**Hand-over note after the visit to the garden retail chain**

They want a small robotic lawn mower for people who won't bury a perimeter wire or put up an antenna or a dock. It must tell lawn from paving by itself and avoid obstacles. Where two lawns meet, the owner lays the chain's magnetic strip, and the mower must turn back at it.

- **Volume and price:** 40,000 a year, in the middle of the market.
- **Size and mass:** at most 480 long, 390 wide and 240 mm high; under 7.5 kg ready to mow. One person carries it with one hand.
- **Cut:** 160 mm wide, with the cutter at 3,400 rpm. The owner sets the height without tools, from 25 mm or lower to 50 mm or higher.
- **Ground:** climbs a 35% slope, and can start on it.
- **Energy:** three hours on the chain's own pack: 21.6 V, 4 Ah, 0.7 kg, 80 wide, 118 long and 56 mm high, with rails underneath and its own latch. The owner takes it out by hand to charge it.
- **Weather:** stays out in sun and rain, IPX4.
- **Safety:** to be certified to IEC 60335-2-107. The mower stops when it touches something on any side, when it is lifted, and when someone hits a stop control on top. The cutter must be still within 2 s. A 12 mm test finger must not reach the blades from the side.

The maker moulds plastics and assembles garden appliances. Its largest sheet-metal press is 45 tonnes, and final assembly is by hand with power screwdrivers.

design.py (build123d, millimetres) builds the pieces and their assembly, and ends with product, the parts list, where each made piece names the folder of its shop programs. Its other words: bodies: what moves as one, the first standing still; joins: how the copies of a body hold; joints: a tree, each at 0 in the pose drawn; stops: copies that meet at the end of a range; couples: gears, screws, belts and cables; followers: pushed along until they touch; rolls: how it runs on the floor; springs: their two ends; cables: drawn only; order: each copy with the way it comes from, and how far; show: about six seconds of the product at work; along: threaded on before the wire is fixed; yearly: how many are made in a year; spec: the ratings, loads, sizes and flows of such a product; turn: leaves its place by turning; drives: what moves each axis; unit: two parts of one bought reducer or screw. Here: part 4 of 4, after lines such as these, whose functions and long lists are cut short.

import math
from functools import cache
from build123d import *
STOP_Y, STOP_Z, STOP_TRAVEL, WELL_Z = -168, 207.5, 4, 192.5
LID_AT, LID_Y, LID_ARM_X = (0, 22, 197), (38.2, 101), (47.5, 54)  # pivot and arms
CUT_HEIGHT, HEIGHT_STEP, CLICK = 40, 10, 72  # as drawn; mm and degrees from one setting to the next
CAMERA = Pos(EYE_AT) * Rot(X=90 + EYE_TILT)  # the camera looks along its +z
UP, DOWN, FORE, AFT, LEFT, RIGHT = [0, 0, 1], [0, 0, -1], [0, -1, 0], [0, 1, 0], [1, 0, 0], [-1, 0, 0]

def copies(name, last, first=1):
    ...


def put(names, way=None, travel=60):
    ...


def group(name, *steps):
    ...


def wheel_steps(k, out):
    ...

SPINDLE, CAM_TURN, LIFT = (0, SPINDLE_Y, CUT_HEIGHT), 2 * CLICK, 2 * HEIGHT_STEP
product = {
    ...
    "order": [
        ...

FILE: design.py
        group("keypad", put("Keypad bezel-1"), put("Keypad panel-1", UP), put("Stop bush-1", DOWN), put("Stop bush-2", UP), put("Stop spring-1", UP), put("@stop", UP),
              put("Stop pin-1", DOWN), put("Key mat-1", DOWN), put("Keypad board-1", DOWN)),
        group("hood", put("Hood-1"), put("Nose accent-1", UP), *({"put": copies(name, 2), "path": [[0, -18, 0], [0, 0, 40]]} for name in ("Sensor sleeve", "Ultrasonic sensor")),
              put("Keypad gasket-1", UP), put("@keypad", UP), put(copies("Keypad screw", 4), DOWN)),
        group("camera", put("Camera bracket-1"), put("Camera-1", list(Plane(CAMERA).z_dir)), put(copies("Camera screw", 2), list(-Plane(CAMERA).z_dir))),
        group("nose", put("Nose panel-1"), put("Camera window-1", AFT)),
        group("lid", put("Battery lid-1"), put("Lid magnet-2", DOWN)),
        group("handle", put("Handle-1"), put("Handle grip-1", UP)),
        group("cover", put("Top cover-1"), put("@handle", UP), put("Handle pin-1", RIGHT, 25), put("Handle pin-2", LEFT, 25),
              {"put": ["@lid"], "turn": {"at": list(LID_AT), "axis": LEFT, "angle": 75}, "path": [[0, 0, -5.25], [0, 70, 0]]},
              put(copies("Pivot strap", 2), DOWN), put(copies("Strap screw", 4), DOWN)),
        *(group(f"pod {k}", put(f"Strip pod-{k}"), put(f"Strip board-{k}", UP, 100)) for k in (1, 2)),
        group("body", put("Body shell-1"), put(copies("Post insert", 2), DOWN, 130), put(["Bump magnet-1", "Lid magnet-1"], UP), put(copies("Shell post", 4), DOWN, 130),
              put(copies("Post washer", 2), UP), put(copies("Post nut", 2), UP), put(copies("Tail magnet", 2), DOWN, 130),
              put("@pod 1", DOWN, 110), put("@pod 2", DOWN, 110), put(copies("Pod screw", 4), UP),
              put("Left fender-1", LEFT), put(copies("Fender screw", 3), RIGHT, 30), put("Right fender-1", RIGHT), put(copies("Fender screw", 6, 4), LEFT, 30),
              put("@nose", FORE), put("@camera", AFT), put(copies("Nose screw", 2), UP), put("@hood", UP), put(copies("Hood screw", 4), DOWN, 130),
              put("@cover", UP), put(copies("Cover screw", 6), DOWN, 150)),
        put("@body", UP, 180), put(copies("Post screw", 4), DOWN, 130),
        put("Detent spring-1", UP), put("Detent ball-1", UP), put("Height knob-1", UP), put("Knob screw-1", UP), put("Knob cap-1", UP),
        *wheel_steps(1, LEFT), *wheel_steps(2, RIGHT),
    ],
    "show": [
        {"move": {"knob": -CLICK}, "seconds": 0.7},
        {"move": {"roll": 400, "spindle": -2160}, "seconds": 2, "steady": True},
        {"move": {"knob": CAM_TURN, "caster.turn": 180}, "seconds": 1},
        {"move": {"roll": 0, "spindle": -4320}, "seconds": 1.5, "steady": True},
        {"move": {"stop": STOP_TRAVEL}, "seconds": 0.3},
        {"move": {"stop": 0, "handle": 90, "lid": 90}, "seconds": 1},
    ],
    "spec": {"size": [360, 438, 212], "grams": 6800, "volts": 21.6, "watts": 27, "ip": 4, "run_hours": 3, "rpm": 3400, "use": "outdoor",
             "loads": [{"on": "Handle-1", "newtons": 67, "way": UP}]},
}
